# Screwdriving robot with safety fence

## Who and why
Assembly plants that run and repair their own lines still drive screws by hand on large parts. They want a six-axis robot arm with a screwdriving tool and a length of safety fence. The same arm must later take heavy grippers.

## Volume
- 1,000 a year

## Work
- Carry 165 kg at the tool flange, with its centre of mass up to 100 mm beyond the flange face
- Reach at least 2,350 mm from the turning axis to the wrist centre, all round the foot with no dead sector
- Drive vertical screws into parts 1,200 mm above the floor and 2,300 mm out, and horizontal screws into their sides
- Turn at 110°/s on the three main axes, 150°/s on the next two and 220°/s at the flange
- Return to a taught point within 0.3 mm
- Run two shifts a day indoors, in dust and oil mist

## Fit
- Tool flange: ISO 9409-1-125-6-M10
- Screwdriving unit: four M6 screws on 230 × 84 mm
- Foot within 1,350 mm square, on a concrete floor
- Bare robot no more than 1,300 kg, for the plant's crane
- The controller has its own cabinet; its leads unplug at the foot
- Air and eight signal lines available on the upper part of the arm

## Safety and service
- Every axis holds still if power fails
- Axis positions survive a four-week shutdown
- Any axis motor can be changed without taking the arm apart
- Fence at least 1,900 mm high and 2,900 mm long, with one bay open for parts, at least 1,000 mm wide and 1,450 mm high
- Reach through the fence to ISO 13857; the plant guards the open bay and the other sides

# The design

**1. Load cases**

The load weighs 165 × 9.81 = 1,619 N. With the forearm stretched level it acts 1.61 m from the elbow axis J3. That makes 2,610 N m, plus about 1,200 N m for forearm and wrist. At J2, the shoulder, the total grows to about 9,300 N m at full forward lean. Link weights here are estimates: lower arm 230 kg, elbow and forearm 190 kg, wrist 65 kg.

**2. Link lengths, and a pedestal under them**

J2 stands 312 mm in front of J1. The lower arm is 1,075 mm long, and the wrist centre lies 1,280 mm out and 225 mm up from J3. At J2's limit of 76° this reaches 312 + 1,043 + 1,300 = 2,655 mm.

Bolting the base to the floor would save a weldment. The tool's nose ends 784 mm beyond the wrist centre, though, so the farthest top screw would need J5 bent about 99°, and the arm would reach it only with the bit turned outward. With the bit turned sideways, the wrist centre would lie 1,982 mm out and 1,314 mm up from J2, or 2,378 mm away, and the links span 1,075 + 1,300 = 2,375 mm. A 660 mm pedestal brings the bend down to about 68° and this distance to 2,087 mm.

**3. Springs share the shoulder's load**

A reducer alone would need over 9,000 N m of continuous rating. A counterweight would add mass that J1 must swing. Instead, three nested springs pull on a crank 215 mm behind J2. They give almost nothing with the arm upright, and 23 kN × 0.214 m = 4,900 N m at full lean.

The worst place is near 45°. There 7,800 N m of weight less 15.5 kN × 0.19 m leaves about 4,900 N m, against a reducer rated at 5,000. The coils alternate in hand so that none drops between its neighbour's.

**4. Wrist motors at the elbow**

Motors at the wrist would need no long shafts, but three of 12.2 kg add 36.6 × 9.81 × 1.28 = 460 N m at J3. At the rear of the forearm they stand almost over J3's axis and add little. Three concentric shafts carry their drives forward.

All three spur pairs have 95 mm centres and module 2: 27/68, 34/61 and 41/54 teeth. The wheels shrink toward the motors, so each pinion passes the wheels behind its own with at least 3 mm to spare. A motor thus comes out with its pinion on.

The inner shaft, 22 mm thick, turns at up to 2,970 rpm. On simple end supports 918 mm apart it would whirl near 3,150 rpm. A steady bearing cuts the long span to 750 mm and raises that to about 4,700 rpm, even with no stiffness counted from the short span behind it.

**5. Drives**

The main motors give 30 N m at stall, the wrist motors 12 N m, and all run to 4,000 rpm.

| Axis | Total ratio | Motor torque through gearing, N m | Reducer rating, N m | Speed at 4,000 rpm, °/s |
|---|---|---|---|---|
| J1 | 185 | 5,560 | 3,900 | 130 |
| J2 | 210 | 6,300 | 5,000 | 114 |
| J3 | 205 | 6,150 | 4,900 | 117 |
| J4 | 141 | 1,690 | 1,170 | 170 |
| J5 | 145 | 1,740 | 1,220 | 165 |
| J6 | 107 | 1,280 | 600 | 225 |

J4 and J5 need 1,619 × 0.315 = 510 N m for the load. J6 can hold it 370 mm off its axis.

Bought cycloidal reducers bring their own main bearings. They also divide the play of the gears before them: 0.24 mm at J1's centre gear becomes 0.24 / 141 / 67 × 2,870 = 0.07 mm at the flange.

**6. A full turn with a hard stop**

A fixed stop would cost J1 its own width of travel. Here a pin under the turret throws a lever over in the base, which stops J1 at 183° either way. J2 and J3 have cast lugs, met by polyurethane buffers.

**7. Cables through the first axis**

An outside loop would sweep the floor area. The harness instead rises through an 80 mm pipe in J1. Its free length of 1.24 m takes 180° at 145° a metre. Power runs on fine-stranded single cores and signals on thin screened cables, because one thick cable bears twist badly. Air and eight signal cores end at a bracket on the elbow.

**8. Aluminium for elbow and forearm, iron for the arm's other housings**

Turret, lower arm and wrist housings are ductile iron; the base is grey iron. Elbow and forearm are A356-T6, as iron would weigh over 2.5 times as much where J2 and J3 must lift it.

The forearm's tube is 144 mm outside and 118 mm inside. At its rear, load and wrist give about 2,660 N m, or 2,660,000 / 161,000 = 17 MPa before its own weight.

Twelve M16 screws of class 12.9 hold the arm to J2's reducer. By friction they carry 12 × 120 kN × 0.15 × 0.108 m = 23 kN m, against a peak torque of 12.5.

**9. Fence distance**

Mesh of 50 mm pitch leaves 47 mm openings, which call for 850 mm of distance. The extended bit reaches about 3,470 mm from J1 and the nearest mesh stands at 4,420 mm, so 950 mm remain. A finer mesh could stand closer but is harder to see through.

**Making, at 1,000 a year**

- Large housings: sand castings, which allow cored hollows without permanent dies. They need draft, fillets and machining only at joints and bores.
- Pedestal: rolled 12 mm shell between 30 mm plates, welded; the top is milled afterwards so that heat can't spoil it.
- Gears: 16MnCr5, turned, cut and carburised. Splined wheels get ground pilots, since their splines may move in the quench.
- Shafts, sleeves and pins: turned, with ground seats.
- Sheet covers, brackets and panel: laser-cut, folded where needed.
- Fence: sawn square tube, welded, with bought mesh.
- Bought: motors, reducers, bearings, seals, sockets and the screwdriving unit.

**Assembly and service**

1. Weld and anchor the pedestal; add base, cable pipe, J1 reducer, centre gear, turret and J1 motor.
2. Fit J2's reducer and motor, then the lower arm.
3. Close the balancer in a press and pin it on with the arm upright.
4. Fit the elbow with J3's drive, then the covers of the lower arm's two hubs.
5. Build the forearm on the bench: shafts from the rear, wrist from the front. Bolt it to the elbow and add the wrist motors.
6. Add harness, the other covers, grease, tool and fence. Set each axis to zero with a gauge in two reamed holes.

For service, an M10 screw in the balancer's cover takes the springs' pull off the crank pin.

**Check against the brief**

- 165 kg: J3 to J6 within rating; J2 at about 98% by estimated weights, to be tested once these are worked out from the drawings; if they rise, it needs stiffer springs.
- Reach: met, 2,655 mm, all round.
- Screws from above: met, at 2,087 of 2,375 mm. Horizontal screws: met in the face toward the robot, and in faces square to it at 2,300 mm, where J5 bends about 104°. In the face away from the robot: missed, as the wrist centre would lie 2,300 + 784 = 3,084 mm out; the buyer must say whether the parts can be turned. In its usual place the depth sensor would limit J5 to 95°, so the screwdriving unit is ordered with the sensor clamped 90 mm farther forward. With J5 at 110°, the controller's limit for this tool, the sensor's rear end passes the forearm's axis at 181 × 0.940 − 163 × 0.342 = 114 mm at the worst angle of J6, and the wrist is 93 mm in radius there.
- Speeds: met by the gearing, with at least 114, 165 and 225°/s for 110, 150 and 220. Not shown for J2 and J3 when they lift the full load: that takes 4,900 × 1.92 = 9.4 kW and 3,810 × 1.92 = 7.3 kW from 5.5 kW motors, whose short-time torque curve must be checked. At full reach and load J1 needs about 1.4 s to get to 110°/s on rated torque.
- 0.3 mm return: to be tested.
- Two shifts in dust and oil mist: joints have lip seals and O-rings; seal and cable life to be tested, reducer and spring life to be worked out from the duty cycle.
- Tool flange and screwdriver pattern: met, six M10 on 125 mm and four M6 on 230 × 84 mm.
- Foot: met, 1,200 mm across. The hold of its twelve M20 anchors in the concrete is still to be calculated.
- Bare robot: 1,170 kg estimated, to be weighed.
- Leads and air: met, with plugs at the base and a hose to the elbow. Signals: two of the eight cores carry 24 V and 0 V. If the buyer doesn't count these, two more cores are needed, and sockets with at least ten poles in place of the eight-pole ones.
- Holding without power: a spring-applied brake on every motor. J2's must hold up to 4,900 / 210 = 23 N m, which the motor's order must name; to be tested.
- Four-week shutdown: under 1 mA × 672 h = 0.7 Ah from D cells, which hold over 10 Ah; met.
- Motor change: met, but the brake leaves with the motor, so the arm must be propped first. For J2 and J3 the service manual must call for slings from the plant's crane, and for J2 also for a strap from the elbow down to an M16 eye bolt, for which the pedestal's floor plate has four tapped holes: at full lean, with the flange empty and the forearm upright, only 9,300 − 1,619 × 2.64 − 1,200 = 3,830 N m of weight stands against the springs' 4,900, and the arm would fly up. The strap holds the difference with about 1,070 / 0.7 = 1,530 N. For a wrist motor, the load comes off the flange first.
- Fence: met at 2,140 mm or higher, 3,300 mm long, with an open bay 1,146 mm wide between the post feet and 1,650 mm high.
- ISO 13857: met through the mesh and under the tall panels. At 1,990 mm high these would leave a gap of 205 mm, too large to keep a person from crawling in. They are 2,150 mm high, which leaves 205 − 160 = 45 mm, less than a mesh opening. A longer gripper needs the fence checked again.

design.py (build123d, millimetres) builds the pieces and their assembly, and ends with product, the parts list, where each made piece names the folder of its shop programs. Its other words: bodies: what moves as one, the first standing still; joins: how the copies of a body hold; joints: a tree, each at 0 in the pose drawn; stops: copies that meet at the end of a range; loops: pins that close a linkage; couples: gears, screws, belts and cables; followers: pushed along until they touch; springs: their two ends; order: each copy with the way it comes from, and how far; show: about six seconds of the product at work; stands: false if it is held, hung or bolted down; mounted: what a wall, door or bench holds; pushed: stays until it is moved on; yearly: how many are made in a year; spec: the ratings, loads, sizes and flows of such a product; drives: what moves each axis; tools: tool points with their payload; harnesses: wires and cables with their ends, holds and runs, cut to length. Part 1 of 5:

FILE: design.py
"""Six-axis robot for 165 kg, with its pedestal, screwdriving tool and guard fence."""

import functools
import math
from typing import NamedTuple

from build123d import *


# ---------------------------------------------------------------- Kinds of sizes
class Turned(NamedTuple):
    """A round piece about z: from start, steps of (diameter, up to z); grooves are (diameter, from, to); lead chamfers its ends."""
    start: float
    outside: list
    inside: list = []
    grooves: list = []
    edge: float = 0.5
    lead: float = 0
    bore_grooves: list = []

    @property
    def end(self):
        return self.outside[-1][1]


class Bolts(NamedTuple):
    """Screws on the joint face `at`, whose z points to the heads; these bear grip above it, sunk in counterbores."""
    name: str
    at: Location
    points: list
    size: int
    length: int
    grip: float
    sunk: float = 0
    norm: str = "ISO4762"
    washer: tuple = (0, 0, 0)  # bore, outside, thickness

    @property
    def head(self):
        return self.grip + self.washer[2]


class Holes(NamedTuple):
    """Like holes that go down from their mouths; counterbores (diameter, depth) rise from there."""
    mouths: list
    d: float
    depth: float
    blind: bool = False
    tap: int = 0
    tap_depth: float = 0
    counterbore: tuple = ()
    countersink: float = 0
    reamed: bool = False


BACKLASH = 0.02  # a tooth is thinned by this many modules
MOTOR_BACKLASH = 0.04  # the same at the motors' spur pairs, whose centres are set by two pilots


class Gear(NamedTuple):
    """Straight teeth about z, of a gear or a spline."""
    module: float
    teeth: int
    start: float
    end: float
    thinned: float = BACKLASH

    @property
    def middle(self):
        return (self.start + self.end) / 2


Mitre = NamedTuple("Mitre", [("module", float), ("teeth", int), ("face", float), ("front", float), ("hub", list), ("bore", float)])
Key = NamedTuple("Key", [("width", float), ("height", float), ("length", float), ("sunk", float)])
Motor = NamedTuple("Motor", [(size, float) for size in "square flange length plate spigot circle screw shaft reach draw ring socket".split()])
Reducer = NamedTuple("Reducer", [(size, float) for size in "rim spigot carrier front seat back motor".split()])

AXES = {"+x": (1, 0, 0), "-x": (-1, 0, 0), "+y": (0, 1, 0), "-y": (0, -1, 0), "+z": (0, 0, 1), "-z": (0, 0, -1)}


def way(axis, x=0, y=0, z=0):
    """A frame at (x, y, z) whose own z points along the axis."""
    return Plane((x, y, z), AXES["+y" if "x" in axis else "+x"], AXES[axis]).location


def polar(radius, angle, x=0, y=0):
    return x + radius * math.cos(math.radians(angle)), y + radius * math.sin(math.radians(angle))


def circle_of(count, diameter, first=0):
    return [polar(diameter / 2, first + k * 360 / count) for k in range(count)]


def corners(*points):
    """Each point, mirrored into all four quarters."""
    return [(sx * x, sy * y) for x, y in points for sx, sy in ((1, 1), (-1, 1), (-1, -1), (1, -1))]


def tips(gear):
    return gear.module * (gear.teeth + 2)


def in_mesh(wheel, pinion, angle):
    """The place and turn of a pinion that stands at an angle from its wheel, by their numbers of teeth, module 2."""
    return Pos(*polar(wheel + pinion, angle)) * Rot(0, 0, angle + 180 + (angle * wheel - 180) % 360 / pinion)


# ---------------------------------------------------------------- Fits and standards
SLIP, PRESS, SEAT = 0.04, 0.08, 0.01  # pilots and pins, press fits, k5 bearing seats: all on the shaft
HOUSING = 0.015  # N6 bores for outer rings lie under size
PUSH, END_PLAY = 0.01, 0.05  # one ring of each bearing is pressed; the other slides on its seat, and a pair has end play
HUB_FIT = 0.01  # keyed hubs lie under size, and go on warm
BUSH_PLAY = 2 * PRESS  # half of it closes as the bush is pressed in
WIDE_SLIP = 0.16  # large pilots in milled seats
GEAR_PILOT = 0.02  # the ground pilots that centre a wheel
MESH_PILOT, MILLED_PILOT = 0.05, 0.08  # H7/g6 and H7/f7: the large pilots that set the centres of a spur pair
DRAFT, LEAD_IN = 1.5, 0.5
EDGE_BREAK, FLAME_EDGE = 0.3, 1.5  # chamfers on the cut edges that a hand meets
RAMP, RAMP_ANGLE = 2.5, 30  # the long lead-in of a bore that an O-ring or a hidden bearing enters
TOOLING_D = 6.5  # holes by which a casting is held on its fixture
PITCH = {3: 0.5, 4: 0.7, 5: 0.8, 6: 1, 8: 1.25, 10: 1.5, 12: 1.75, 16: 2, 20: 2.5, 24: 3}
CLEARANCE = {3: 3.4, 4: 4.5, 5: 5.5, 6: 6.6, 8: 9, 10: 11, 12: 13.5, 16: 17.5, 20: 24}
HEAD = {3: 5.5, 4: 7, 5: 8.5, 6: 10, 8: 13, 10: 16, 12: 18, 16: 24, 20: 30}  # ISO 4762
SUNK_HEAD = 2.24  # ISO 10642, in diameters
BEARINGS = {"6002": (15, 32, 9), "6007": (35, 62, 14), "6802": (15, 24, 5), "6808": (40, 52, 7), "6813": (65, 85, 10), "6902": (15, 28, 7),
            "6903": (17, 30, 7), "6913": (65, 90, 13)}
SEALED_BEARINGS = ("6808", "6903")  # these run on the dry side of the lip seals
# DIN 471: groove, free rim, thickness
CIRCLIPS = {15: (14.3, 20, 1), 17: (16.2, 22, 1), 35: (33, 42, 1.5), 38: (36, 45, 1.75), 63: (60, 72, 2)}
SNAP_RINGS = {"SW 40": (38.5, 43.1, 1.5), "SB 52": (53.5, 48.9, 1.5)}  # the same of the slim rings for a shaft and a bore
CLIPS = CIRCLIPS | SNAP_RINGS
SHIM, SHIMS = 0.5, {15: 21, 35: 45}  # DIN 988
SMALL_KEY, LARGE_KEY = Key(5, 5, 18, 3), Key(10, 6, 22, 3.7)  # DIN 6885-1, and the low form of DIN 6885-3
CORD, GLAND_DEPTH, GLAND_WIDTH = 3, 2.4, 4  # O-rings and their grooves: 20% squeeze
RING_UNDER = 5  # a ring's bore is this much less than its spigot


def behind(number, z):
    """Where a bearing ends that starts at z."""
    return z + BEARINGS[number][2]


def clip_groove(clip, z, side=1):
    """The groove of a circlip that bears on a face at z."""
    return CLIPS[clip][0], *sorted((z, z + side * (CLIPS[clip][2] + 0.1)))


# ---------------------------------------------------------------- Axes
PEDESTAL_H, SHOULDER_OUT, SHOULDER_UP = 660, 312, 670
ARM_L, ELBOW_UP, FOREARM_L, FLANGE_OUT = 1075, 225, 1280, 215
J2_RANGE, J3_RANGE = (-60, 76), (-56, 170)  # forward and upward count as positive
FOOT = Pos(0, 0, PEDESTAL_H)
SHOULDER = FOOT * Pos(-SHOULDER_OUT, 0, SHOULDER_UP)
ELBOW = SHOULDER * Pos(0, 0, ARM_L)
WRIST = ELBOW * Pos(-FOREARM_L, 0, ELBOW_UP)
REARWARD, FORWARD, FAR_SIDE, NEAR_SIDE = (WRIST * way(axis) for axis in ("+x", "-x", "+y", "-y"))

# ---------------------------------------------------------------- Pedestal
PEDESTAL_D, PEDESTAL_WALL, PEDESTAL_PLATE = 910, 12, 30
SHELL_H = PEDESTAL_H - 2 * PEDESTAL_PLATE
FLOOR_PLATE_D, TOP_PLATE_D = 1200, 902
FLOOR_PLATE_HOLE, TOP_PLATE_HOLE = 560, 300
ANCHORS = circle_of(12, 1080, 15)  # for M20 anchors
STRAP_THREADS = circle_of(4, 1080)  # for an M16 eye bolt, from which a strap holds the arm down while the J2 motor is off
RIB_W, RIB_SNIPE, RIB_ANGLES = 160, 20, (40, 140, 220, 320)  # a rib stands under each pair of base screws
BASE_DOWEL, BASE_DOWELS = (16, 40), [(320, 235), (-320, -235)]

# ---------------------------------------------------------------- Base and connector box
BASE_L, BASE_W, BASE_PLATE, BASE_CORNER = 690, 550, 35, 28
BASE_RELIEF = (360, 10)
BASE_CONE = [(0, 35), (266, 35), (262, 48), (190, 164), (0, 164)]
BASE_NECK, BASE_TOP, J1_RIM = 164, 211, 452
BASE_ROOM = [(0, 0), (232, 0), (232, 62), (172, 160), (150, 176), (0, 176)]
TUNNEL_END, TUNNEL_W = 314, 250
TUNNEL = [(100, 20, 0), (TUNNEL_END, 20, 0), (TUNNEL_END, 205, 0), (283, 205, 0), (255, 184, -15), (100, 169, 0)]
TUNNEL_WINDOW, WINDOW_UP = (190, 110, 15), 97
J1_SPIGOT, J1_FLOOR = 380, 199
BOX_W, BOX_H, BOX_DEPTH, BOX_SHEET, PANEL_SHEET = 380, 194, 95, 2, 4
BOX_GASKET, PANEL_GASKET, PANEL_GASKET_W = (1.5, 1.2), (3, 2), 8  # thickness, free and squeezed
BOX = FOOT * way("+x", TUNNEL_END + BOX_GASKET[1], 0, 108)
PANEL = BOX * Pos(0, 0, BOX_DEPTH + PANEL_GASKET[1])
PANEL_FACE = PANEL * Pos(0, 0, PANEL_SHEET)
BOX_WINDOW_AT = (0, WINDOW_UP - 108)
BOX_POSTS, BOX_POST_L = corners((111, 70)), BOX_DEPTH + PANEL_GASKET[1] - BOX_SHEET
BOND_AT, BOND_NOTCH = (-105, 0), (40, 30, 5)  # the base's earthing screw stands in a notch of the window
EARTH_BAR, EARTH_BAR_AT = (32, 140, 6), FOOT * way("-y", 377, -BOX_W / 2, 85)
POWER_SOCKETS, POWER_CUTOUT, POWER_DEPTH = [(-34, -11), (34, -11)], (46, 76), 16
STAY, STAY_L = PANEL * way("-z", 0, POWER_SOCKETS[0][1]), 210  # the harnesses are tied to it
INSERT_FLANGE, INSERT_SCREWS = 3, 47
SIGNAL_SOCKET, SIGNAL_CUTOUT, SIGNAL_DEPTH = (155, 68), 21, 14
BATTERY_AT, BATTERY_CUTOUT, BATTERY_DEPTH, BATTERY_LID = (-135, -5), (78, 78), 63, 2
CELL_D, CELL_L, CELLS = 33.5, 61, corners((18, 18))  # IEC R20
BOARD_SIZE, BOARD_AT, BOARD_POST = (76, 104, 1.6), (135, -8), 10
BOARD = PANEL * Pos(*BOARD_AT, -BOARD_POST) * Rot(0, 180, 0)
BOARD_HOLES = corners((33, 47))
TOOL_INLETS, BULKHEAD_D, BULKHEAD_HOLE, BULKHEAD_L = [(-77, -30), (-77, 8)], 16, 16.5, 20  # air and signals for the tool

# ---------------------------------------------------------------- Motors and main reducers
MAIN_MOTOR = Motor(square=174, flange=20, length=215, plate=11, spigot=114.3, circle=200, screw=12, shaft=35, reach=70, draw=12, ring=125,
                   socket=28)
WRIST_MOTOR = Motor(square=130, flange=12, length=150, plate=11, spigot=110, circle=145, screw=8, shaft=24, reach=40, draw=10, ring=115,
                    socket=21)
MOTOR_KEYS = {35: (10, 3), 24: (8, 3)}  # DIN 6885 by shaft: width, height above the shaft
MOTOR_SHOULDER, ENCODER_CAP, SOCKET_H, SOCKET_BACK = 6, (82, 31), 5, 35
J2_REDUCER = Reducer(rim=370, spigot=316, carrier=280, front=25, seat=65, back=125, motor=160)
J3_REDUCER = Reducer(rim=325, spigot=272, carrier=240, front=22, seat=52, back=115, motor=154)
HUB_PILOT, HUB_PILOT_H, HUB_RING, REDUCER_GAP = 140, 8, 150, 6
J2_FACE, J3_FACE = -45, -170  # the carriers' faces, across the arm
J2_OUT, J3_OUT = SHOULDER * way("+y", y=J2_FACE), ELBOW * way("+y", y=J3_FACE)
J2_MOTOR = J2_OUT * Pos(0, 0, J2_REDUCER.motor)
J3_MOTOR = J3_OUT * Pos(0, 0, J3_REDUCER.motor)
REDUCTION = {"J1": 67, "J2": 210, "J3": 205, "J4": 56, "J5": 81, "J6": 81}

# ---------------------------------------------------------------- J1 drive
J1_CASE = Turned(201, [(J1_SPIGOT - WIDE_SLIP, BASE_TOP), (J1_RIM, 277)], [(350.1, 277)], edge=1)
J1_CARRIER = Turned(203, [(350, 277.1), (406, 300), (300 - MESH_PILOT, 306)], [(130.1, 299.9), (292, 306)])
J1_INPUT = Turned(215, [(130, 300), (170, 312), (110 - SLIP, 322)], [(96, 322)])
CENTRE_TEETH, J1_PINION_TEETH = Gear(3, 94, 312, 337, MOTOR_BACKLASH), Gear(3, 34, 310, 338, MOTOR_BACKLASH)
CENTRE_GEAR = Turned(312, [(288, 337)], [(110, 326), (240, 337)])
J1_PINION = Turned(310, [(108, 338), (56, 394)], [(46, 329), (35, 394)])
J1_WASHER = Turned(322, [(44, 329)], [(CLEARANCE[12], 329)])
J1_CENTRES = CENTRE_TEETH.module * (CENTRE_TEETH.teeth + J1_PINION_TEETH.teeth) / 2
PIPE_SEAL = (90, 110, 12)  # its lip looks down into the grease, and its dust lip up
PIPE_TOP, PIPE_TAPER = 366, 2.3  # the rim stands above the turret's deck
CABLE_PIPE = Turned(180, [(100 - SLIP, 193), (136, J1_FLOOR), (PIPE_SEAL[0], PIPE_TOP)], [(80, PIPE_TOP)],
                    [(100 - 2 * GLAND_DEPTH, 185, 185 + GLAND_WIDTH)], 1.5)

# ---------------------------------------------------------------- J1 stop
# A pin under the turret throws a lever on the base over against the end of its pocket, which stops J1 at 183 degrees either way
STOP_R, STOP_D, STOP_DEPTH, STOP_BOSS_D = 252, 40, 40, 70
STOP_AT = (0, -STOP_R)
STOP_PIN = Turned(262, [(STOP_D + PRESS / 2, 340)], edge=1)
LEVER_SHEET, LEVER_R, LEVER_SWING, LEVER_UP, LEVER_HOLE = 25, 28, 18, 102, 20.5
LEVER_OUTLINE = [(0, 0, LEVER_R), (LEVER_R, 115), (17, 160), (27, 193), (-27, 193), (-17, 160), (-LEVER_R, 115)]
LEVER_AXIS = FOOT * way("-y", 0, STOP_R, LEVER_UP)
LEVER_CASE_L, LEVER_CASE_Y, LEVER_CASE_TOP, LEVER_SLOT = 190, (180, 285), 205, 27
LEVER_PIN, LEVER_PIN_AT = (20, 60), FOOT * way("+y", 0, LEVER_CASE_Y[1], LEVER_UP)

# ---------------------------------------------------------------- Turret
TURRET_D, TURRET_UNDER, TURRET_FLOOR = 532, 300, 360
GEAR_ROOM = (300, 342)  # diameter and ceiling
J1_PAD, J1_PAD_TOP, PINION_FLOOR = 178, 400, 307
J1_MOTOR = FOOT * Pos(0, J1_CENTRES, J1_PAD_TOP) * Rot(0, 0, 90)
J2_AT, TRUNNION_AT, TRUNNION_R = (-SHOULDER_OUT, SHOULDER_UP), (303, 630), 48
BALANCER_Y, FORK_GAP, FORK_WALL, PAD_H = -110, 316, 42, 3
NEAR_WALL_Y, CHEEK_Y = BALANCER_Y - FORK_GAP / 2 - FORK_WALL, BALANCER_Y + FORK_GAP / 2
DECK = [(-105, 317, 0), (237, 317, 0), (237, TURRET_FLOOR, 0), (-105, TURRET_FLOOR, 0)]
NEAR_WALL = [(-105, 317, 0), (237, 317, 0), (297, 410, -60), (*TRUNNION_AT, TRUNNION_R), (15, 594, -140), (-50, 454, 0), (-50, 405, 0),
             (-105, 405, 0)]
CHEEK = [(-250, 330, 0), (240, 330, 0), (256, 365, 0), (316, 445, -60), (*TRUNNION_AT, TRUNNION_R), (-250, 822, 0)]
CHEEK_RIB, CHEEK_RIB_H = (10, 88, 4, (-75, 724)), 4
TOOLING_HOLES = [(-90, 735), (-175, 440), (-115, 540), (30, 690), (200, 650)]  # in the cheek
UNDER_RELIEF = (404, 500, 42)  # diameters and depth
BUTTRESS_ROOM = [(-283, 290), (-220, 290), (-220, 490), (-306, 462)]
CHEEK_WINDOW = [(-125, 386, 25), (135, 386, 25), (175, 570, 40), (-52, 630, 40), (-117, 510, -25), (-125, 460, 25)]
BUTTRESS = [(-285, 330, 18), (-175, 312, 0), (-200, 560, 0), (-345, 560, 0)]
BUTTRESS_Y = (-36, 108)
# The buttress sweeps up to the drum in a cove that clears the reducer. Its back slopes down onto the solid ring over the J1 carrier,
# and its foot and its core have fillets all round
COVE_R, COVE_WALL, BUTTRESS_FILLET = 55, 20, 12
J2_STOP_RADII, J2_LUGS, LUG_W = (194, 250), ((38, 50), (208, 220)), 60  # the lugs' angles
STOP_WEBS = [[(-150, 690), *(polar(J2_STOP_RADII[1], a, *J2_AT) for a in J2_LUGS[0]), (-250, 820)],
             [(-440, 630), *(polar(J2_STOP_RADII[1], a, *J2_AT) for a in J2_LUGS[1]), (-362, 435, -40), (-316, 420), (-325, 600)]]
TURRET_PADS = [(-55, 346, 94, 37), (187, 346, 94, 37), (126, 446, 90, 48), (226, 486, 37, 74), (-29, 432, 36, 38)]  # x, z, length, height
PAD_THREADS = [(x + step, 348) for x in (-57, 187) for step in (-25, 0, 25)] + [(97, 448), (150, 448)]
PLINTH, PLINTH_SIZE = Pos(-120, -235, 412) * Rot(0, 0, -45), (132, 70)
GUARD_SHEET, GUARD_LIP = 3, 28
GUARD = FOOT * way("-y", -10, NEAR_WALL_Y - PAD_H, 412)
GUARD_OUTLINE = [(-155, 0), (0, 0), (0, 58), (-133, 100), (-155, 50)]

# ---------------------------------------------------------------- Lower arm: x rearward and z upward from J2
ARM_OUTLINE = [(0, 0, 186), (310, 312, -250), (508, 715, -450), (0, ARM_L, 162), (2801, 585, 3000), (1301, 330, 1500)]
ARM_FACE, ARM_PARTING, ARM_LOW_FACE, ARM_WALL = -288, -190, -200, 14
ARM_FRONT = [(ARM_LOW_FACE, -220, 0), (J2_FACE - PAD_H, -220, 0), (J2_FACE - PAD_H - 500, 215, 500), (J3_FACE - PAD_H + 500, 850, -500),
             (J3_FACE - PAD_H, 1280, 0),
             (ARM_FACE, 1280, 0), (ARM_FACE + 100, 228, 100), (ARM_LOW_FACE - 110, 12, -110)]  # y, z
ARM_EDGES = (8, 15)  # radii at the outer and the inner face
HUB_WEB, COVER_SHEET = 35, 3
Hub = NamedTuple("Hub", [(size, float) for size in "z inner outer boss cover recess".split()])
LOW_HUB, TOP_HUB = Hub(0, J2_FACE, -205, 284, 318, 276), Hub(ARM_L, J3_FACE, ARM_FACE - PAD_H, 244, 298, 248)
CRANK, CRANK_ANGLE, EAR_R, EAR_GAP = 215, -4.5, 55, 46
EAR_BOSS = (64, 16)
CRANK_AT = polar(CRANK, CRANK_ANGLE)
EAR = [(95, -130, 0), (225, -175, -100), (*CRANK_AT, EAR_R), (300, 245, -215), (80, 150, 0)]
ARM_BOSSES, ARM_BOSS_D = [(-164, 769), (25, 769), (-152, 882), (50, 882), (-164, 325), (-164, 217)], 34
CABLE_SLOTS = [[(-28, 268, 30), (-69, 382, 30)], [(-66, 755, 30), (-66, 862, 30)]]
HUB_BOSSES, HUB_BOSS_D = [polar(170, a) for a in (-20, 183)], 24
ARM_COVER, ARM_COVER_AT = (160, 280, 10), (-66, 568)
HAND_HOLE = [(ARM_COVER_AT[0], ARM_COVER_AT[1] + up, 35) for up in (-20, 20)]  # under the cover, to lead the harness on
ARM_OPENINGS = [*CABLE_SLOTS, HAND_HOLE]
HUB_WINDOWS = [(-135, 150, 90), (-240, 945, 56)]  # core openings: y, z, width
CLAMP_PLATE, PLATE_NOTCH = (126, 125, 6), (66, 62)
CLAMP_PLATES = [SHOULDER * way("-y", 2, ARM_FACE - PAD_H, 163) * Rot(0, 0, 190), SHOULDER * way("-y", -66, ARM_FACE - 2 * PAD_H - 1, 941)]
PLATE_SCREWS, PLATE_PAD_D = [(-48, -80), (48, -80)], 24
J3_STOP_RADII, J3_LUGS = (172, 214), ((110, 128), (172, 190))
# At each hub a dog runs between two cast lugs. The buffer on each of its ends meets a lug squarely, just beyond the controller's limit
BUFFER_D, BUFFER_L, BUFFER_THREAD, BUFFER_STUD, BUFFER_AIR = 40, 20, 8, 10, 2
Dog = NamedTuple("Dog", [("hub", Hub), ("radii", tuple), ("start", float), ("end", float), ("top", float)])
DOG_FOOT, DOG_ROOT = 12, 30  # how far under the hub's face a dog starts, and the solid metal under it ends
DOGS = [Dog(LOW_HUB, J2_STOP_RADII, J2_LUGS[0][1] - J2_RANGE[0], J2_LUGS[1][0] - J2_RANGE[1], J2_FACE + J2_REDUCER.seat - PAD_H),
        Dog(TOP_HUB, J3_STOP_RADII, J3_LUGS[1][1] - J3_RANGE[0], J3_LUGS[0][0] - J3_RANGE[1] + 360, J3_FACE + J3_REDUCER.seat - PAD_H)]
J2_LUG_Y, J3_LUG_Y = (dog.top - BUFFER_D - PAD_H for dog in DOGS)
CLAMP_W, CLAMP_L, CLAMP_SHEET, CONDUIT_D = 124, 60, 3, 48
CLAMP_SCREWS = [(-48, 0), (48, 0)]

# ---------------------------------------------------------------- Balancer: z rearward from the trunnions
ROD_RUN = (TRUNNION_AT[0] - J2_AT[0] - CRANK_AT[0], TRUNNION_AT[1] - J2_AT[1] - CRANK_AT[1])
BALANCER = FOOT * Pos(TRUNNION_AT[0], BALANCER_Y, TRUNNION_AT[1]) * Rot(0, -math.degrees(math.atan2(ROD_RUN[1], ROD_RUN[0])), 0) * way("+x")
EYE = BALANCER * Pos(0, 0, -math.hypot(*ROD_RUN))
CASE_D, CASE_BORE, CASE_FRONT, CASE_REAR, CASE_ROUND, CASE_END_WALL = 292, 266, -258, 190, 40, 16
CASE_CORNERS, CASE_LUGS, CASE_HATCH, CASE_PILOT = 332, (-244, -222), 100, 276
CASE_BOSS_D, CASE_BOSS_OUT = 90, 153
CASE_PADS, CASE_PAD_D, CASE_PAD_OUT = [(-113, -200), (-113, 60)], 34, 114
HEAD_FRONT, SPRING_SEAT, HEAD_POCKET = -325, -303, 260
HEAD_BOSSES, BREATHERS = [(165, -299), (129, -289), (76, -240)], circle_of(4, 108)
GUIDE_BUSH = Turned(HEAD_FRONT - 7, [(68, HEAD_FRONT), (50 + PRESS, -240)], [(40, -240)])
EYE_R, EYE_W, EYE_NECK, EYE_NECK_W, EYE_WAIST, EYE_BORE = 46, 36, 68, 48, 12, 48
ROD = Turned(32, [(24, EYE_NECK), (40 - BUSH_PLAY, 536), (24, 587)], grooves=[(19.6, 62, EYE_NECK), (19.6, 546, 552)], edge=2)
ROD_THREADS = [(32, 62), (552, 587)]
SPRING_PLATE = Turned(536, [(130, 542), (166, 546), (208, 550), (246, 564)], [(24.5, 556), (56, 564)], edge=1)
Spring = NamedTuple("Spring", [("hand", str), *((size, float) for size in "outer wire coils free seat fitted".split())])
# Three nested springs pull 10 kN with the arm upright and 23 kN, or 5,000 N m, at full lean. Their hands alternate, so that no coil
# can drop between its neighbour's. They are coiled hot, shot-peened, preset, and ground flat at the ends
SPRINGS = {name: Spring(*sizes, seat, step - math.hypot(*ROD_RUN) - seat) for name, sizes, seat, (_, step) in zip(
    ("Inner spring", "Middle spring", "Outer spring"),
    (("right", 162, 15, 11, 610), ("left", 204, 18, 9.25, 640), ("right", 256, 23, 7, 590)),
    (HEAD_BOSSES[0][1], SPRING_SEAT, SPRING_SEAT), SPRING_PLATE.outside)}
CASE_COVER = Turned(CASE_REAR - 1, [(CASE_HATCH - 0.2, CASE_REAR + PAD_H), (170, CASE_REAR + 13)], edge=1)
JACK_HOLE = Pos(0, 0, CASE_COVER.end)  # an M10 screw here takes the springs' pull off the crank pin for service
PIVOT_D = 40
PIVOT_BUSH = Turned(-17.5, [(EYE_BORE + PRESS, 0), (62, 3.5)], [(PIVOT_D + BUSH_PLAY - SLIP, 3.5)])
TRUNNION_PIN = Turned(-67, [(PIVOT_D - SLIP, 0), (98, 8)], edge=1)
CRANK_PIN = Turned(-152, [(PIVOT_D - SLIP, 0), (108, 8)], edge=1)
TRUNNIONS = [FOOT * way("-y", TRUNNION_AT[0], NEAR_WALL_Y - PAD_H, TRUNNION_AT[1]),
             FOOT * way("+y", TRUNNION_AT[0], CHEEK_Y + FORK_WALL + PAD_H, TRUNNION_AT[1])]
CRANK_SEAT = SHOULDER * way("-y", CRANK_AT[0], ARM_LOW_FACE - PAD_H, CRANK_AT[1])
PIN_SEAT_D, PIN_SCREWS = 88, circle_of(3, 66, 90)
TRUNNION_GREASE, CRANK_GREASE = -57, -93  # where each pin's grease passage opens into its bushes

# ---------------------------------------------------------------- Elbow housing; forearm and shafts: z rearward from the wrist centre
ELBOW_D = 332
J3_PAD, J3_PAD_H = (176, 176, 10), 6  # the motor's pad gives its screws their depth of thread in aluminium
ELBOW_WEB = [(-240, -18, 0), (-208, -18, 0), (-196, -38, 0), (-150, -72, 0), (-45, 140, 0), (-88, 186, 18), (-240, 204, 0)]
# The web is cored from below into a closed box, and from above behind the stop lug
WEB_ROOM, WEB_WALL = [(-219, -70, 0), (-170, -70, 0), (-170, 0, 0), (-163, 50, 0), (-158, 106, 18), (-201, 81, 18)], 22
WEB_SLOT, WEB_SLOT_W = [(-130, 110), (-30, 185), (-30, 220), (-130, 220)], 40
# The moments of J1 and J3 alternate in the web: it has fillets at the motors' plate, at the drum and in its slot
WEB_FILLET, DRUM_FILLET, SLOT_FILLET = 20, 30, 12
ELBOW_TOOLING = (0, 2, 4, 8, 10, 12, 14)  # the J3 case screws whose holes go through for the fixture, clear of the fillets
GEAR_CHAMBER = (200, 1054, 1110)
ELBOW_EAR, ELBOW_EAR_Y = [(-157, 204, 0), (-77, 204, 0), (-108, 274, 6), (-157, 280, 0)], (-147, -135)
ELBOW_PAD, ELBOW_PAD_Y = [(-238, 170, 0), (-157, 190, 0), (-157, 272, 0), (-238, 248, 0)], -150
ELBOW_RIB, ELBOW_RIBS_X = [(-30, -15), (115, 95), (115, 150), (-30, 150)], ((-237, -211), (-166, -137))  # under the gear case
GEAR_CASE = [(0, 1040), (140, 1040), (140, 1066), (128, 1074), (128, 1110), (0, 1110)]
CASE_FACE, GEAR_FLOOR, MOTOR_PLATE, MOTOR_FACE = 1040, 1117, 1106, 1143
GEAR_CASE_BORE, PINION_GAP, PINION_FLOORS = 150, 4, {"J4": 1045, "J5": 1067, "J6": 1081}
MOTOR_PLATE_OUTLINE = [(117, -117, 22), (117, 120, 22), (-117, 120, 22), (-117, 6, 22), (10, -117, 22)]
PINION_BOSS = [(0, 1058), (46, 1058), (66, 1100), (66, 1110), (0, 1110)]
EYE_BOLT_PAD = (60, 30, 145)
SIDE_BOSS, SIDE_BOSS_Y = [(-221, 320, 14), (-204, 347, 0), (-238, 347, 0)], (-117, -60)
PLATE_SEAM, SEAM_DEPTH, SEAM_SPAN, SEAM_AT = (1124, 1130), 4, (260, 100), (-20, 106)  # parts the motors' pads from their plate
PAD_NOTCH = (14, 82)  # width and height of a notch in the near pad
# Module 2. The wheels get smaller toward the motors, so that each pinion passes those behind its own
WHEEL_TEETH, WHEEL_CENTRES, WHEEL_W = {"J4": 68, "J5": 61, "J6": 54}, 95, 16
PINION_TEETH = {axis: WHEEL_CENTRES - teeth for axis, teeth in WHEEL_TEETH.items()}
WHEEL_AT = {"J4": 1048, "J5": 1071, "J6": 1094}
MOTOR_ANGLE = {"J4": 135, "J5": 45, "J6": -45}
SOCKET_TURN = {"J4": 180, "J5": -90, "J6": -90}
WRIST_MOTOR_AT = {axis: polar(WHEEL_CENTRES, angle) for axis, angle in MOTOR_ANGLE.items()}
MOTORS = {"J1": J1_MOTOR, "J2": J2_MOTOR, "J3": J3_MOTOR * Rot(0, 0, 90)}
MOTORS |= {axis: REARWARD * Pos(*at, MOTOR_FACE) * Rot(0, 0, SOCKET_TURN[axis]) for axis, at in WRIST_MOTOR_AT.items()}
PINIONS_AT = {axis: REARWARD * in_mesh(WHEEL_TEETH[axis], PINION_TEETH[axis], angle) for axis, angle in MOTOR_ANGLE.items()}
WHEEL_GEARS = {axis: Gear(2, WHEEL_TEETH[axis], z, z + WHEEL_W, MOTOR_BACKLASH) for axis, z in WHEEL_AT.items()}
PINION_GEARS = {axis: Gear(2, PINION_TEETH[axis], z - 1, z + WHEEL_W + 1, MOTOR_BACKLASH) for axis, z in WHEEL_AT.items()}
PINION_SEAT = 1101
PINION_WASHER = Turned(PINION_SEAT - 6, [(30, PINION_SEAT)], [(CLEARANCE[10], PINION_SEAT)])
PINIONS = {axis: Turned(g.start, [(tips(g), g.end), (42, MOTOR_FACE - MOTOR_SHOULDER)],
                        [(32, PINION_SEAT), (24, MOTOR_FACE - MOTOR_SHOULDER)]) for axis, g in PINION_GEARS.items()}
FOREARM_FRONT, FOREARM_D, J4_SPIGOT, FOREARM_SPIGOT = 285, 144, 176, GEAR_CASE_BORE - MILLED_PILOT
WASHER_SEAT = (106, 1020)  # the rear flange is faced outside this radius
FOREARM = [(113, FOREARM_FRONT), (113, 316), (97, 316), (FOREARM_D / 2, 361), (FOREARM_D / 2, 955), (96, 1018), (140, 1018),
           (140, CASE_FACE), (FOREARM_SPIGOT / 2, CASE_FACE), (FOREARM_SPIGOT / 2, 1045.5), (FOREARM_SPIGOT / 2 - LEAD_IN, 1046)]
# A wall with a lip seal at each end parts the dry hollow from the grease of the J4 reducer and of the gear case
J4_FLOOR, J4_WALL = 308, 326
FOREARM_ROOM = [(78, J4_FLOOR), (76, J4_WALL), (39, J4_WALL), (39, 340), (66, 344), (59, 360), (59, 960), (66, 994), (39, 1008)]
FOREARM_BOSSES, FOREARM_BOSS = (517, 689, 858), (30, 76, 85)  # places; width, length across, height
LABEL_PAD = (364, 950, 82, 2)  # from, to, width, height
# The three shafts, one inside the other, with involute splines
J4_SPLINE, J5_SPLINE, J6_SPLINE = Gear(1, 61, 277, 303), Gear(1, 32, 155, 180), Gear(0.8, 16, 194, 214)
RUN_OUT, SPLINE_LEAD, SPLINE_PLAY = 10, 1, 0.5  # the hob's relief, the chamfer of both halves, and their end play
# The J4 and J5 wheels are centred by a bore that is ground after hardening. Their splines only drive, and are broached wider by what
# the quench may take
WHEEL_HUB, WHEEL_PILOT, PILOT_RELIEF, QUENCH_ROOM = 10, 6, 11, 0.1
J4_SHOULDER, J5_SHOULDER = (WHEEL_AT[axis] - WHEEL_HUB for axis in ("J4", "J5"))
J4_PILOT_END, J5_PILOT_END = J4_SHOULDER + WHEEL_PILOT, J5_SHOULDER + WHEEL_PILOT
WHEEL_SPLINES = {"J4": Gear(1, 61, J4_PILOT_END + PILOT_RELIEF, 1069), "J5": Gear(1, 36, J5_PILOT_END + PILOT_RELIEF, 1092)}
J4_BEARING, J5_BEARING = 1025, 1030
# The J6 shaft turns at up to 2,970 rpm. A steady bearing in the J5 tube puts its first whirling speed above 5,500
J6_STEADY, STEADY_FLOAT = 950, 1
SHAFT_SEALS = {"J4": (70, 85, 8), "J5": (40, 52, 7), "J6": (17, 30, 7)}  # DIN 3760; their lips run on hardened, ground lands
SEALS_AT = {"J4": 1015, "J5": 1052, "J6": 1085}
J4_TUBE = Turned(J4_SPLINE.start, [(tips(J4_SPLINE), 320), (70, J4_BEARING), (65 + SEAT, J4_SHOULDER), (65 - GEAR_PILOT, J4_PILOT_END),
                                   (63, WHEEL_SPLINES["J4"].end)],
                 [(50, J5_BEARING), (52 + PUSH, WHEEL_SPLINES["J4"].end)],
                 [(58, J4_SPLINE.end, J4_SPLINE.end + RUN_OUT), (58, J4_PILOT_END, WHEEL_SPLINES["J4"].start),
                  clip_groove(63, WHEEL_GEARS["J4"].end)], 0.3, SPLINE_LEAD, [clip_groove("SB 52", behind("6808", J5_BEARING))])
J5_TUBE = Turned(J5_SPLINE.start,
                 [(42, J5_BEARING), (40 + SEAT, J5_SHOULDER), (40 - GEAR_PILOT, J5_PILOT_END), (38, WHEEL_SPLINES["J5"].end)],
                 [(30, 186), (28, J6_STEADY - STEADY_FLOAT), (30 + PUSH, WHEEL_SPLINES["J5"].end)],
                 [clip_groove("SW 40", behind("6808", J5_BEARING)), (33, J5_PILOT_END, WHEEL_SPLINES["J5"].start),
                  clip_groove(38, WHEEL_GEARS["J5"].end)], 0.3, SPLINE_LEAD)
J6_SHAFT = Turned(J6_SPLINE.start, [(22, J6_STEADY), (17 + SEAT, behind("6903", J6_STEADY)), (17 - SLIP, WHEEL_AT["J6"]),
                                    (15 + SEAT, behind("6002", GEAR_FLOOR))],
                  grooves=[clip_groove(17, behind("6903", J6_STEADY))], edge=0.2, lead=LEAD_IN)
WHEELS = {"J4": Turned(J4_SHOULDER, [(72, WHEEL_AT["J4"]), (140, 1064)], [(65, J4_PILOT_END + SPLINE_PLAY), (59, 1064)]),
          "J5": Turned(J5_SHOULDER, [(48, WHEEL_AT["J5"]), (126, 1087)], [(40, J5_PILOT_END), (34, 1087)]),
          "J6": Turned(WHEEL_AT["J6"], [(112, 1110), (24, GEAR_FLOOR)], [(15 - HUB_FIT, GEAR_FLOOR)], edge=0.3)}
RETAINER = (82, 118, 4)  # the ring that clamps the J4 tube's bearing in the forearm: bore, outside, thickness
BRACKET_SHEET, BRACKET_SIZE, BRACKET_SHELF = 5, (170, 74), (126, 100)
BRACKET = ELBOW * way("-y", -333, ELBOW_PAD_Y, 172)
BRACKET_WINDOW = (62, 60)
MOTOR_PLATE_SIDE = MOTOR_PLATE_OUTLINE[0][0] + MOTOR_PLATE_OUTLINE[0][2]
OUTLET, OUTLET_LEGS, OUTLET_H, OUTLET_SHEET = ELBOW * Pos(-172, MOTOR_PLATE_SIDE, 315), (33, 50), 60, 3  # on the far side
TOOL_OUTLETS = [way("-x", 0, 33, z) for z in (-15, 15)]

# ---------------------------------------------------------------- Wrist
J4_CASE = Turned(258, [(226, FOREARM_FRONT), (J4_SPIGOT - WIDE_SLIP, 305)], [(150.1, 305)])
# The bevel cartridge is screwed down in the wrist body. Its flange centres that on the J4 carrier, clear of the recess's floor
CARTRIDGE_D, CARTRIDGE_RIM, CARTRIDGE_SEAT, CARTRIDGE_END, CARTRIDGE_AIR = 84, 110, 226, 237, 1
J4_CARRIER = Turned(232, [(186, 257.9), (150, 303)], [(CARTRIDGE_RIM, CARTRIDGE_END + CARTRIDGE_AIR), (46, 270), (86.1, 280.1), (76.1, 303)])
J4_INPUT = Turned(270.1, [(86, 280), (76, 305)], [(46, 276), (59, 305)], lead=SPLINE_LEAD)
WRIST_FLANGE, WRIST_COLLAR, WRIST_FLATS = (180, 195, 232), (185, 222, 232), 172
WRIST_NECK = [(0, 20), (53, 20), (53, 133), (54, 135), (54, 142), (55, 165), (62, 195), (0, 195)]
NECK_RIB, NECK_RIB_END = [(-55, 25), (-55, -25), (-30, -43), (-30, 43)], 100  # y, z
NECK_PAD, NECK_PAD_CONE = [(86, 12), (86, -12), (112, -32), (112, 32)], [(0, 86), (56, 86), (62, 112), (0, 112)]
WRIST_HEAD, WRIST_DISC = (120, -56, 40), (180, 36, 60)  # diameter, from, to, across the arm
WRIST_ROOM, WRIST_ROOM_FLOOR, NECK_ROOM, NECK_SEAT = 90, -44, 86, 140
# Each mitre pair is lapped together. Every gear lies between two packs of shims: moving leaves from one to the other sets it up to
# 0.5 either way, and keeps the circlip in its groove
LARGE_MITRE = Mitre(module=3, teeth=26, face=13, front=37, hub=[(54, 67), (44, 69)], bore=35 - HUB_FIT)  # straight teeth
SMALL_MITRE = Mitre(module=2.5, teeth=18, face=9, front=18, hub=[(26, 36), (21, 37)], bore=15 - HUB_FIT)  # straight teeth
LARGE_BACK, SMALL_BACK = (mitre.hub[-1][1] + SHIM for mitre in (LARGE_MITRE, SMALL_MITRE))
LARGE_FRONT, SMALL_FRONT = (mitre.front - SHIM for mitre in (LARGE_MITRE, SMALL_MITRE))
LARGE_CLIP, SMALL_CLIP = clip_groove(35, LARGE_FRONT, -1), clip_groove(15, SMALL_FRONT, -1)
LARGE_NOSE, SMALL_NOSE = 31.5, 14  # where their shafts end
# The wrist's shafts with their rear bearings, and the sleeves that carry them
J5_REAR, J6_REAR, CROSS_REAR, IDLER_BEARINGS = 126, 175, 72, (86, 95)
CROSS_END = behind("6002", CROSS_REAR)
BEVEL_CARTRIDGE = Turned(LARGE_BACK, [(83, NECK_SEAT), (CARTRIDGE_D - SLIP, CARTRIDGE_SEAT), (CARTRIDGE_RIM - SLIP, CARTRIDGE_END)],
                         [(62 + PUSH, behind("6007", LARGE_BACK)), (56, J5_REAR - END_PLAY), (62 + PUSH, 141), (65, CARTRIDGE_END)])
J5_QUILL = Turned(LARGE_NOSE, [(35 + SEAT, behind("6007", LARGE_BACK)), (42, J5_REAR), (35 + SEAT, J5_SPLINE.start - RUN_OUT),
                               (tips(J5_SPLINE), J5_SPLINE.end)],
                  [(28 + PUSH, behind("6902", SMALL_BACK)), (21, J6_REAR - END_PLAY), (24 + PUSH, J5_SPLINE.end)],
                  [LARGE_CLIP, clip_groove(35, behind("6007", J5_REAR)), (29, J5_SPLINE.start - RUN_OUT, J5_SPLINE.start)], 0.6, SPLINE_LEAD)
J6_QUILL = Turned(SMALL_NOSE, [(15 + SEAT, behind("6902", SMALL_BACK)), (18, J6_REAR), (15 + SEAT, J6_SPLINE.start - RUN_OUT),
                               (tips(J6_SPLINE), J6_SPLINE.end)], [],
                  [SMALL_CLIP, clip_groove(15, behind("6802", J6_REAR)), (10.6, J6_SPLINE.start - RUN_OUT, J6_SPLINE.start)], 0.4, SPLINE_LEAD)
SIDE_TEETH, IDLER_TEETH = Gear(2, 22, 88, 100), Gear(2, 32, IDLER_BEARINGS[0], behind("6902", IDLER_BEARINGS[1]))
CROSS_SHAFT = Turned(SMALL_NOSE, [(15 + SEAT, behind("6002", SMALL_BACK)), (19, CROSS_REAR), (15 + SEAT, 103.5)],
                     grooves=[SMALL_CLIP, clip_groove(15, SIDE_TEETH.end)])
SLEEVE_BORE, SLEEVE_FLATS = 49, 52  # both sleeves slide in with their mitre gears, and are screwed down on a shoulder
SLEEVE_SEATS = [(32 + PUSH, behind("6002", SMALL_BACK)), (28, CROSS_REAR - END_PLAY)]
CROSS_SLEEVE = Turned(SMALL_BACK, [(47, 44), (SLEEVE_BORE - SLIP, -WRIST_HEAD[1]), (65 - PUSH, CROSS_END)],
                      [*SLEEVE_SEATS, (32 + PUSH, CROSS_END)])
BRIDGE_SLEEVE = Turned(SMALL_BACK, [(47, 44), (SLEEVE_BORE - SLIP, CROSS_END), (68, 85)], [*SLEEVE_SEATS, (32 + PUSH, 85)])
SIDE_GEAR = Turned(CROSS_END, [(25, SIDE_TEETH.start), (tips(SIDE_TEETH), SIDE_TEETH.end)], [(15 - HUB_FIT, SIDE_TEETH.end)])
IDLER = Turned(IDLER_TEETH.start, [(tips(IDLER_TEETH), IDLER_TEETH.end)],
               [(28 - HOUSING, behind("6902", IDLER_BEARINGS[0])), (25, IDLER_BEARINGS[1]), (28 - HOUSING, IDLER_TEETH.end)])
IDLER_PIN = Turned(62, [(12 + PRESS / 2, CROSS_END), (26, 84), (19, IDLER.start), (15 - PUSH, 105.5)], grooves=[clip_groove(15, IDLER.end)])
SIDE_CENTRES = SIDE_TEETH.teeth + IDLER_TEETH.teeth
CROSS_TURN = 180 / SMALL_MITRE.teeth
CROSS = [NEAR_SIDE * Pos(-k * SIDE_CENTRES, 0) * Rot(0, 0, CROSS_TURN) for k in (0, 2)]
BRIDGE_AT = NEAR_SIDE * Pos(-2 * SIDE_CENTRES, 0)
IDLER_AT = NEAR_SIDE * Pos(-SIDE_CENTRES, 0) * Rot(0, 0, (180 - CROSS_TURN * SIDE_TEETH.teeth) / IDLER_TEETH.teeth)
J5_INPUT_AT, J6_INPUT_AT = FAR_SIDE * Rot(0, 0, 180 / LARGE_MITRE.teeth), FORWARD * Pos(0, 0, 2 * SIDE_CENTRES)
DRUM_D, DRUM_Y, J5_SPIGOT = 224, (64, 94), 184
J5_CASE = Turned(66, [(J5_SPIGOT - WIDE_SLIP, 94), (DRUM_D, 118), (170 - SLIP, 127)], [(160.1, 124.1), (20.1, 127)])
J5_CARRIER = Turned(55, [(WRIST_ROOM - SLIP, 60), (170, 65.9), (160, 124)], [(58, 70), (44.1, 124)])
J5_INPUT = Turned(LARGE_NOSE, [(35 + SEAT, LARGE_BACK), (44, 124), (20, 127)], grooves=[LARGE_CLIP])
DRUM_CAP = Turned(118, [(DRUM_D, 136)], [(170, 128), (0, 136)], edge=1)
TILT_FACE, J6_SPIGOT, J6_RIM = 146, 150, 184
TILT_BRIDGE = [(0, 96), (40, 96), (70, 120), (84, 127), (J6_RIM / 2, 133), (J6_RIM / 2, TILT_FACE), (0, TILT_FACE)]
TILT_WEB, TILT_BLOCK = (140, 70), (46, 86, 30)  # to the drum: length, half height; its root: length, height, from y
SIDE_CHEEK = [(18, -21, 45), (18, 21, 45), (-112, 56, 10), (-TILT_FACE, 46, 0), (-TILT_FACE, -46, 0), (-112, -56, 10)]
SIDE_Y, SIDE_FLOOR, SIDE_SHEET, SIDE_MARGIN = (-106, -58), -CROSS_END, 4, 1
SIDE_POCKET = [(0, 0, 45), (-2 * SIDE_CENTRES, 14, 28), (-2 * SIDE_CENTRES, -14, 28)]
SIDE_CORD, SIDE_RING_OUT, SIDE_GLAND = 2, 3, (2.5, 1.6)  # the O-ring round that pocket; its groove's width and depth
CROSS_BOSS_D, BRIDGE_ROOM, FORK_SEAL = 68, 53, (65, 80, 8)
SEAL_LEAD_D, SEAL_LEAD_ANGLE = 61, 25  # the cross sleeve's lead-in for the fork seal, ISO 6194-1
FORK_BEARING = CROSS_END - BEARINGS["6813"][2]  # the idler pin's collar keeps it in its seat
J6_CASE = Turned(139, [(J6_SPIGOT - WIDE_SLIP, TILT_FACE), (J6_RIM, 175), (160, 194)], [(132.1, 186), (140.1, 194)])
J6_FLATS, J6_FACE = 164, 195
J6_CARRIER = Turned(139, [(132, 186.1), (140, J6_FACE), (50 - SLIP, 200)], [(30, TILT_FACE), (22.1, 186), (0, 200)])
J6_INPUT = Turned(SMALL_NOSE, [(15 + SEAT, SMALL_BACK), (22, 77.9)], grooves=[SMALL_CLIP])
TOOL_FLANGE = Turned(J6_FACE, [(160, FLANGE_OUT)], [(50, 207), (80, FLANGE_OUT)], [(157, 200, 203)])  # ISO 9409-1-125-6-M10
DOWEL_R, DOWEL_ANGLE = 62.5, 45
FLANGE_DOWEL = polar(DOWEL_R, DOWEL_ANGLE)

# ---------------------------------------------------------------- Tool: x rearward and z upward from the adapter's face
ADAPTER_END, ADAPTER_BORE, TOOL_PILOT = 369, 60, 76
ADAPTER = Turned(209, [(80 - SLIP, FLANGE_OUT), (160, 233), (100, 354), (200, ADAPTER_END), (TOOL_PILOT - SLIP, 375)],
                 [(ADAPTER_BORE, 375)])
ADAPTER_RIB, ADAPTER_RIB_W, ADAPTER_RIBS = [(45, 230), (69, 230), (93, 357), (45, 357)], 10, (0, 90, 180, 270)
# The spigot centres the adapter; the dowel only clocks it, in a slot that points to the axis
DOWEL_SLOT_W, DOWEL_SLOT_PLAY, DOWEL_SLOT_DEPTH = 10.02, 1, 11

DOWEL_SLOT_FLOOR = Rot(0, 0, DOWEL_ANGLE) * way("-z", DOWEL_R, 0, FLANGE_OUT + DOWEL_SLOT_DEPTH)
TOOL = WRIST * Pos(-ADAPTER_END, 0, 0)
BACK_PLATE, BACK_CORNER = (200, 25), 10
SHELF, SHELF_UP, SOLE_L = (292, 100, 15), 58, 97
TOOL_GUSSET = [(-25, -58), (-25, 58), (-296, 58), (-296, 38), (-118, -43), (-102, -43), (-102, -58)]
GUSSET_SHEET, GUSSET_OUT = 10, 35
DOUBLER, DOUBLER_X = (62, 102, 6), -64
BIT_UP, CYLINDER_UP, FEED_ANGLE, FEED_STROKE = 169, 124, 24, 100

# ---------------------------------------------------------------- Fence
# The driver's nose reaches 3,460 from J1. The mesh stands more than 850 beyond it, as ISO 13857 asks for openings of this size
FENCE_Y = -4400
POST_X = (-2193, -897, -249, 1047)
POST, POST_WALL, POST_R, POST_TOP, POST_CAP = 60, 3, 8, 2200, 3
POST_FOOT, FOOT_HOLES = (150, 8), corners((55, 55))
TUBE, TUBE_WALL, PANEL_GAP = 25, 2.5, 23
MESH_PITCH, MESH_WIRE = 50, 3
WIDE, NARROW = (POST_X[k + 1] - POST_X[k] - POST - 2 * PANEL_GAP for k in (0, 1))
TALL, SHORT = 2150, 490  # the tall panels end 45 above the floor, so that nobody can crawl under them
HUNG_AT, STILE_VENTS = {TALL: 890, SHORT: 115}, 310
ANGLE_LEGS, ANGLE_H, ANGLE_SHEET, ANGLE_Y = (48, 32), 50, 3, -8
ANGLE_POST_HOLE, ANGLE_PANEL_HOLES = 20, [(PANEL_GAP + TUBE / 2, z) for z in (-14, 14)]
RIVET_NUTS = {5: (7, 12), 6: (9, 14)}  # by thread: hole and length; their low heads and set bulges are left off
Panel = NamedTuple("Panel", [("at", Location), ("width", float), ("height", float)])
PANELS = [Panel(Pos((POST_X[0] + POST_X[1]) / 2, FENCE_Y + ANGLE_Y + ANGLE_SHEET + TUBE / 2, 1895), WIDE, SHORT),
          Panel(Pos((POST_X[1] + POST_X[2]) / 2, FENCE_Y + ANGLE_Y - TUBE / 2, 1120) * Rot(0, 0, 180), NARROW, TALL),
          Panel(Pos((POST_X[2] + POST_X[3]) / 2, FENCE_Y + ANGLE_Y - TUBE / 2, 1120) * Rot(0, 0, 180), WIDE, TALL)]
ANGLES = [Pos(p.at.position.X + side * (p.width / 2 + PANEL_GAP), FENCE_Y + ANGLE_Y,
              p.at.position.Z + up * HUNG_AT[p.height]) * Rot(0, 90 + side * 90, 0)
          for p in PANELS for side in (-1, 1) for up in (-1, 1)]

# ---------------------------------------------------------------- Screwed joints
# Cap screws are of class 12.9; those with under two diameters of thread in aluminium are tightened as class 8.8. All but the earthing
# screws take threadlocker, which also seals holes into grease rooms and the cross sleeve's shoulder
BASE_BOLTS = Bolts("Base screw", FOOT, corners((288, 185), (225, 238)), 20, 70, 33, 2, washer=(21, 44, 8))
PIPE_BOLTS = Bolts("Pipe screw", FOOT * Pos(0, 0, 193), circle_of(4, 118, 45), 5, 14, 6, norm="ISO10642")
J1_CASE_BOLTS = Bolts("J1 case screw", FOOT * Pos(0, 0, BASE_TOP), circle_of(16, 427, 11.25), 12, 70, 50, 16)
CENTRE_BOLTS = Bolts("Centre gear screw", FOOT * Pos(0, 0, CENTRE_GEAR.start), circle_of(6, 148), 8, 25, 14)
TURRET_BOLTS = Bolts("Turret screw", FOOT * Pos(0, 0, TURRET_UNDER), [polar(178, a) for a in (*range(-158, 10, 18), 39.5, 51, 129)], 16, 60,
                     40, 20)
J2_CASE_BOLTS = Bolts("J2 case screw", J2_OUT * way("-z", z=J2_REDUCER.seat), circle_of(16, 342, 11.25), 12, 60, 40)
J3_CASE_BOLTS = Bolts("J3 case screw", J3_OUT * way("-z", z=J3_REDUCER.seat), circle_of(16, 300, 11.25), 12, 55, 30)
J2_HUB_BOLTS = Bolts("J2 hub screw", J2_OUT * way("-z"), circle_of(12, 216, 15), 16, 60, HUB_WEB - 2, 2)
J3_HUB_BOLTS = Bolts("J3 hub screw", J3_OUT * way("-z"), circle_of(12, 190, 15), 16, 60, HUB_WEB - 2, 2)
LOW_COVER_BOLTS = Bolts("Shoulder cover screw", SHOULDER * way("-y", y=LOW_HUB.outer), [polar(148, a) for a in (30, 150, 270)], 4, 12,
                        COVER_SHEET, norm="ISO10642")
TOP_COVER_BOLTS = Bolts("Elbow cover screw", ELBOW * way("-y", y=TOP_HUB.outer), circle_of(3, 274, 80), 4, 12, COVER_SHEET, norm="ISO10642")
ARM_COVER_BOLTS = Bolts("Arm cover screw", SHOULDER * way("-y", ARM_COVER_AT[0], ARM_FACE, ARM_COVER_AT[1]), corners((62, 122)), 6, 12,
                        COVER_SHEET, norm="ISO7380")
MOTOR_BOLTS = {axis: Bolts(f"{axis} motor screw", at, circle_of(4, m.circle, 45), m.screw, length, m.flange)
               for axis, at in MOTORS.items()
               for m, length in [(WRIST_MOTOR, 25) if axis in MOTOR_ANGLE else (MAIN_MOTOR, 40 if axis == "J3" else 35)]}
DRAW_BOLTS = {axis: Bolts(f"{axis} draw screw", at * way("-z", z=-m.reach), [(0, 0)], m.draw, length, grip)
              for axis, at in MOTORS.items()
              for m, length, grip in [(WRIST_MOTOR, 25, 8) if axis in MOTOR_ANGLE else (MAIN_MOTOR, 30, 8) if axis == "J1"
                                      else (MAIN_MOTOR, 50, 30)]}
HEAD_BOLTS = Bolts("Balancer head screw", BALANCER * way("-z", z=CASE_FRONT), corners(polar(150, 37), polar(150, 53)), 12, 70, 53, 14)
HATCH_BOLTS = Bolts("Balancer cover screw", BALANCER * Pos(0, 0, CASE_REAR + PAD_H), circle_of(4, 136, 45), 6, 20, 10, norm="ISO10642")
TRUNNION_BOLTS = [Bolts(f"{side} trunnion screw", at, PIN_SCREWS, 6, 20, 8, norm="ISO10642")
                  for side, at in zip(("Near", "Far"), TRUNNIONS)]
CRANK_BOLTS = Bolts("Crank pin screw", CRANK_SEAT, PIN_SCREWS, 6, 20, 8, norm="ISO10642")
FOREARM_BOLTS = Bolts("Forearm screw", REARWARD * way("-z", z=CASE_FACE),
                      [polar(120, quarter + a) for quarter in range(0, 360, 90) for a in (-20, 0, 20)], 12, 50, CASE_FACE - WASHER_SEAT[1],
                      washer=(13, 24, 2.5))
RETAINER_BOLTS = Bolts("Retainer screw", REARWARD * Pos(0, 0, J4_SHOULDER), circle_of(6, 102), 5, 16, RETAINER[2], norm="ISO10642")
J4_CASE_BOLTS = Bolts("J4 case screw", REARWARD * way("-z", z=FOREARM_FRONT), circle_of(12, 204, 15), 8, 35, 18, 9)
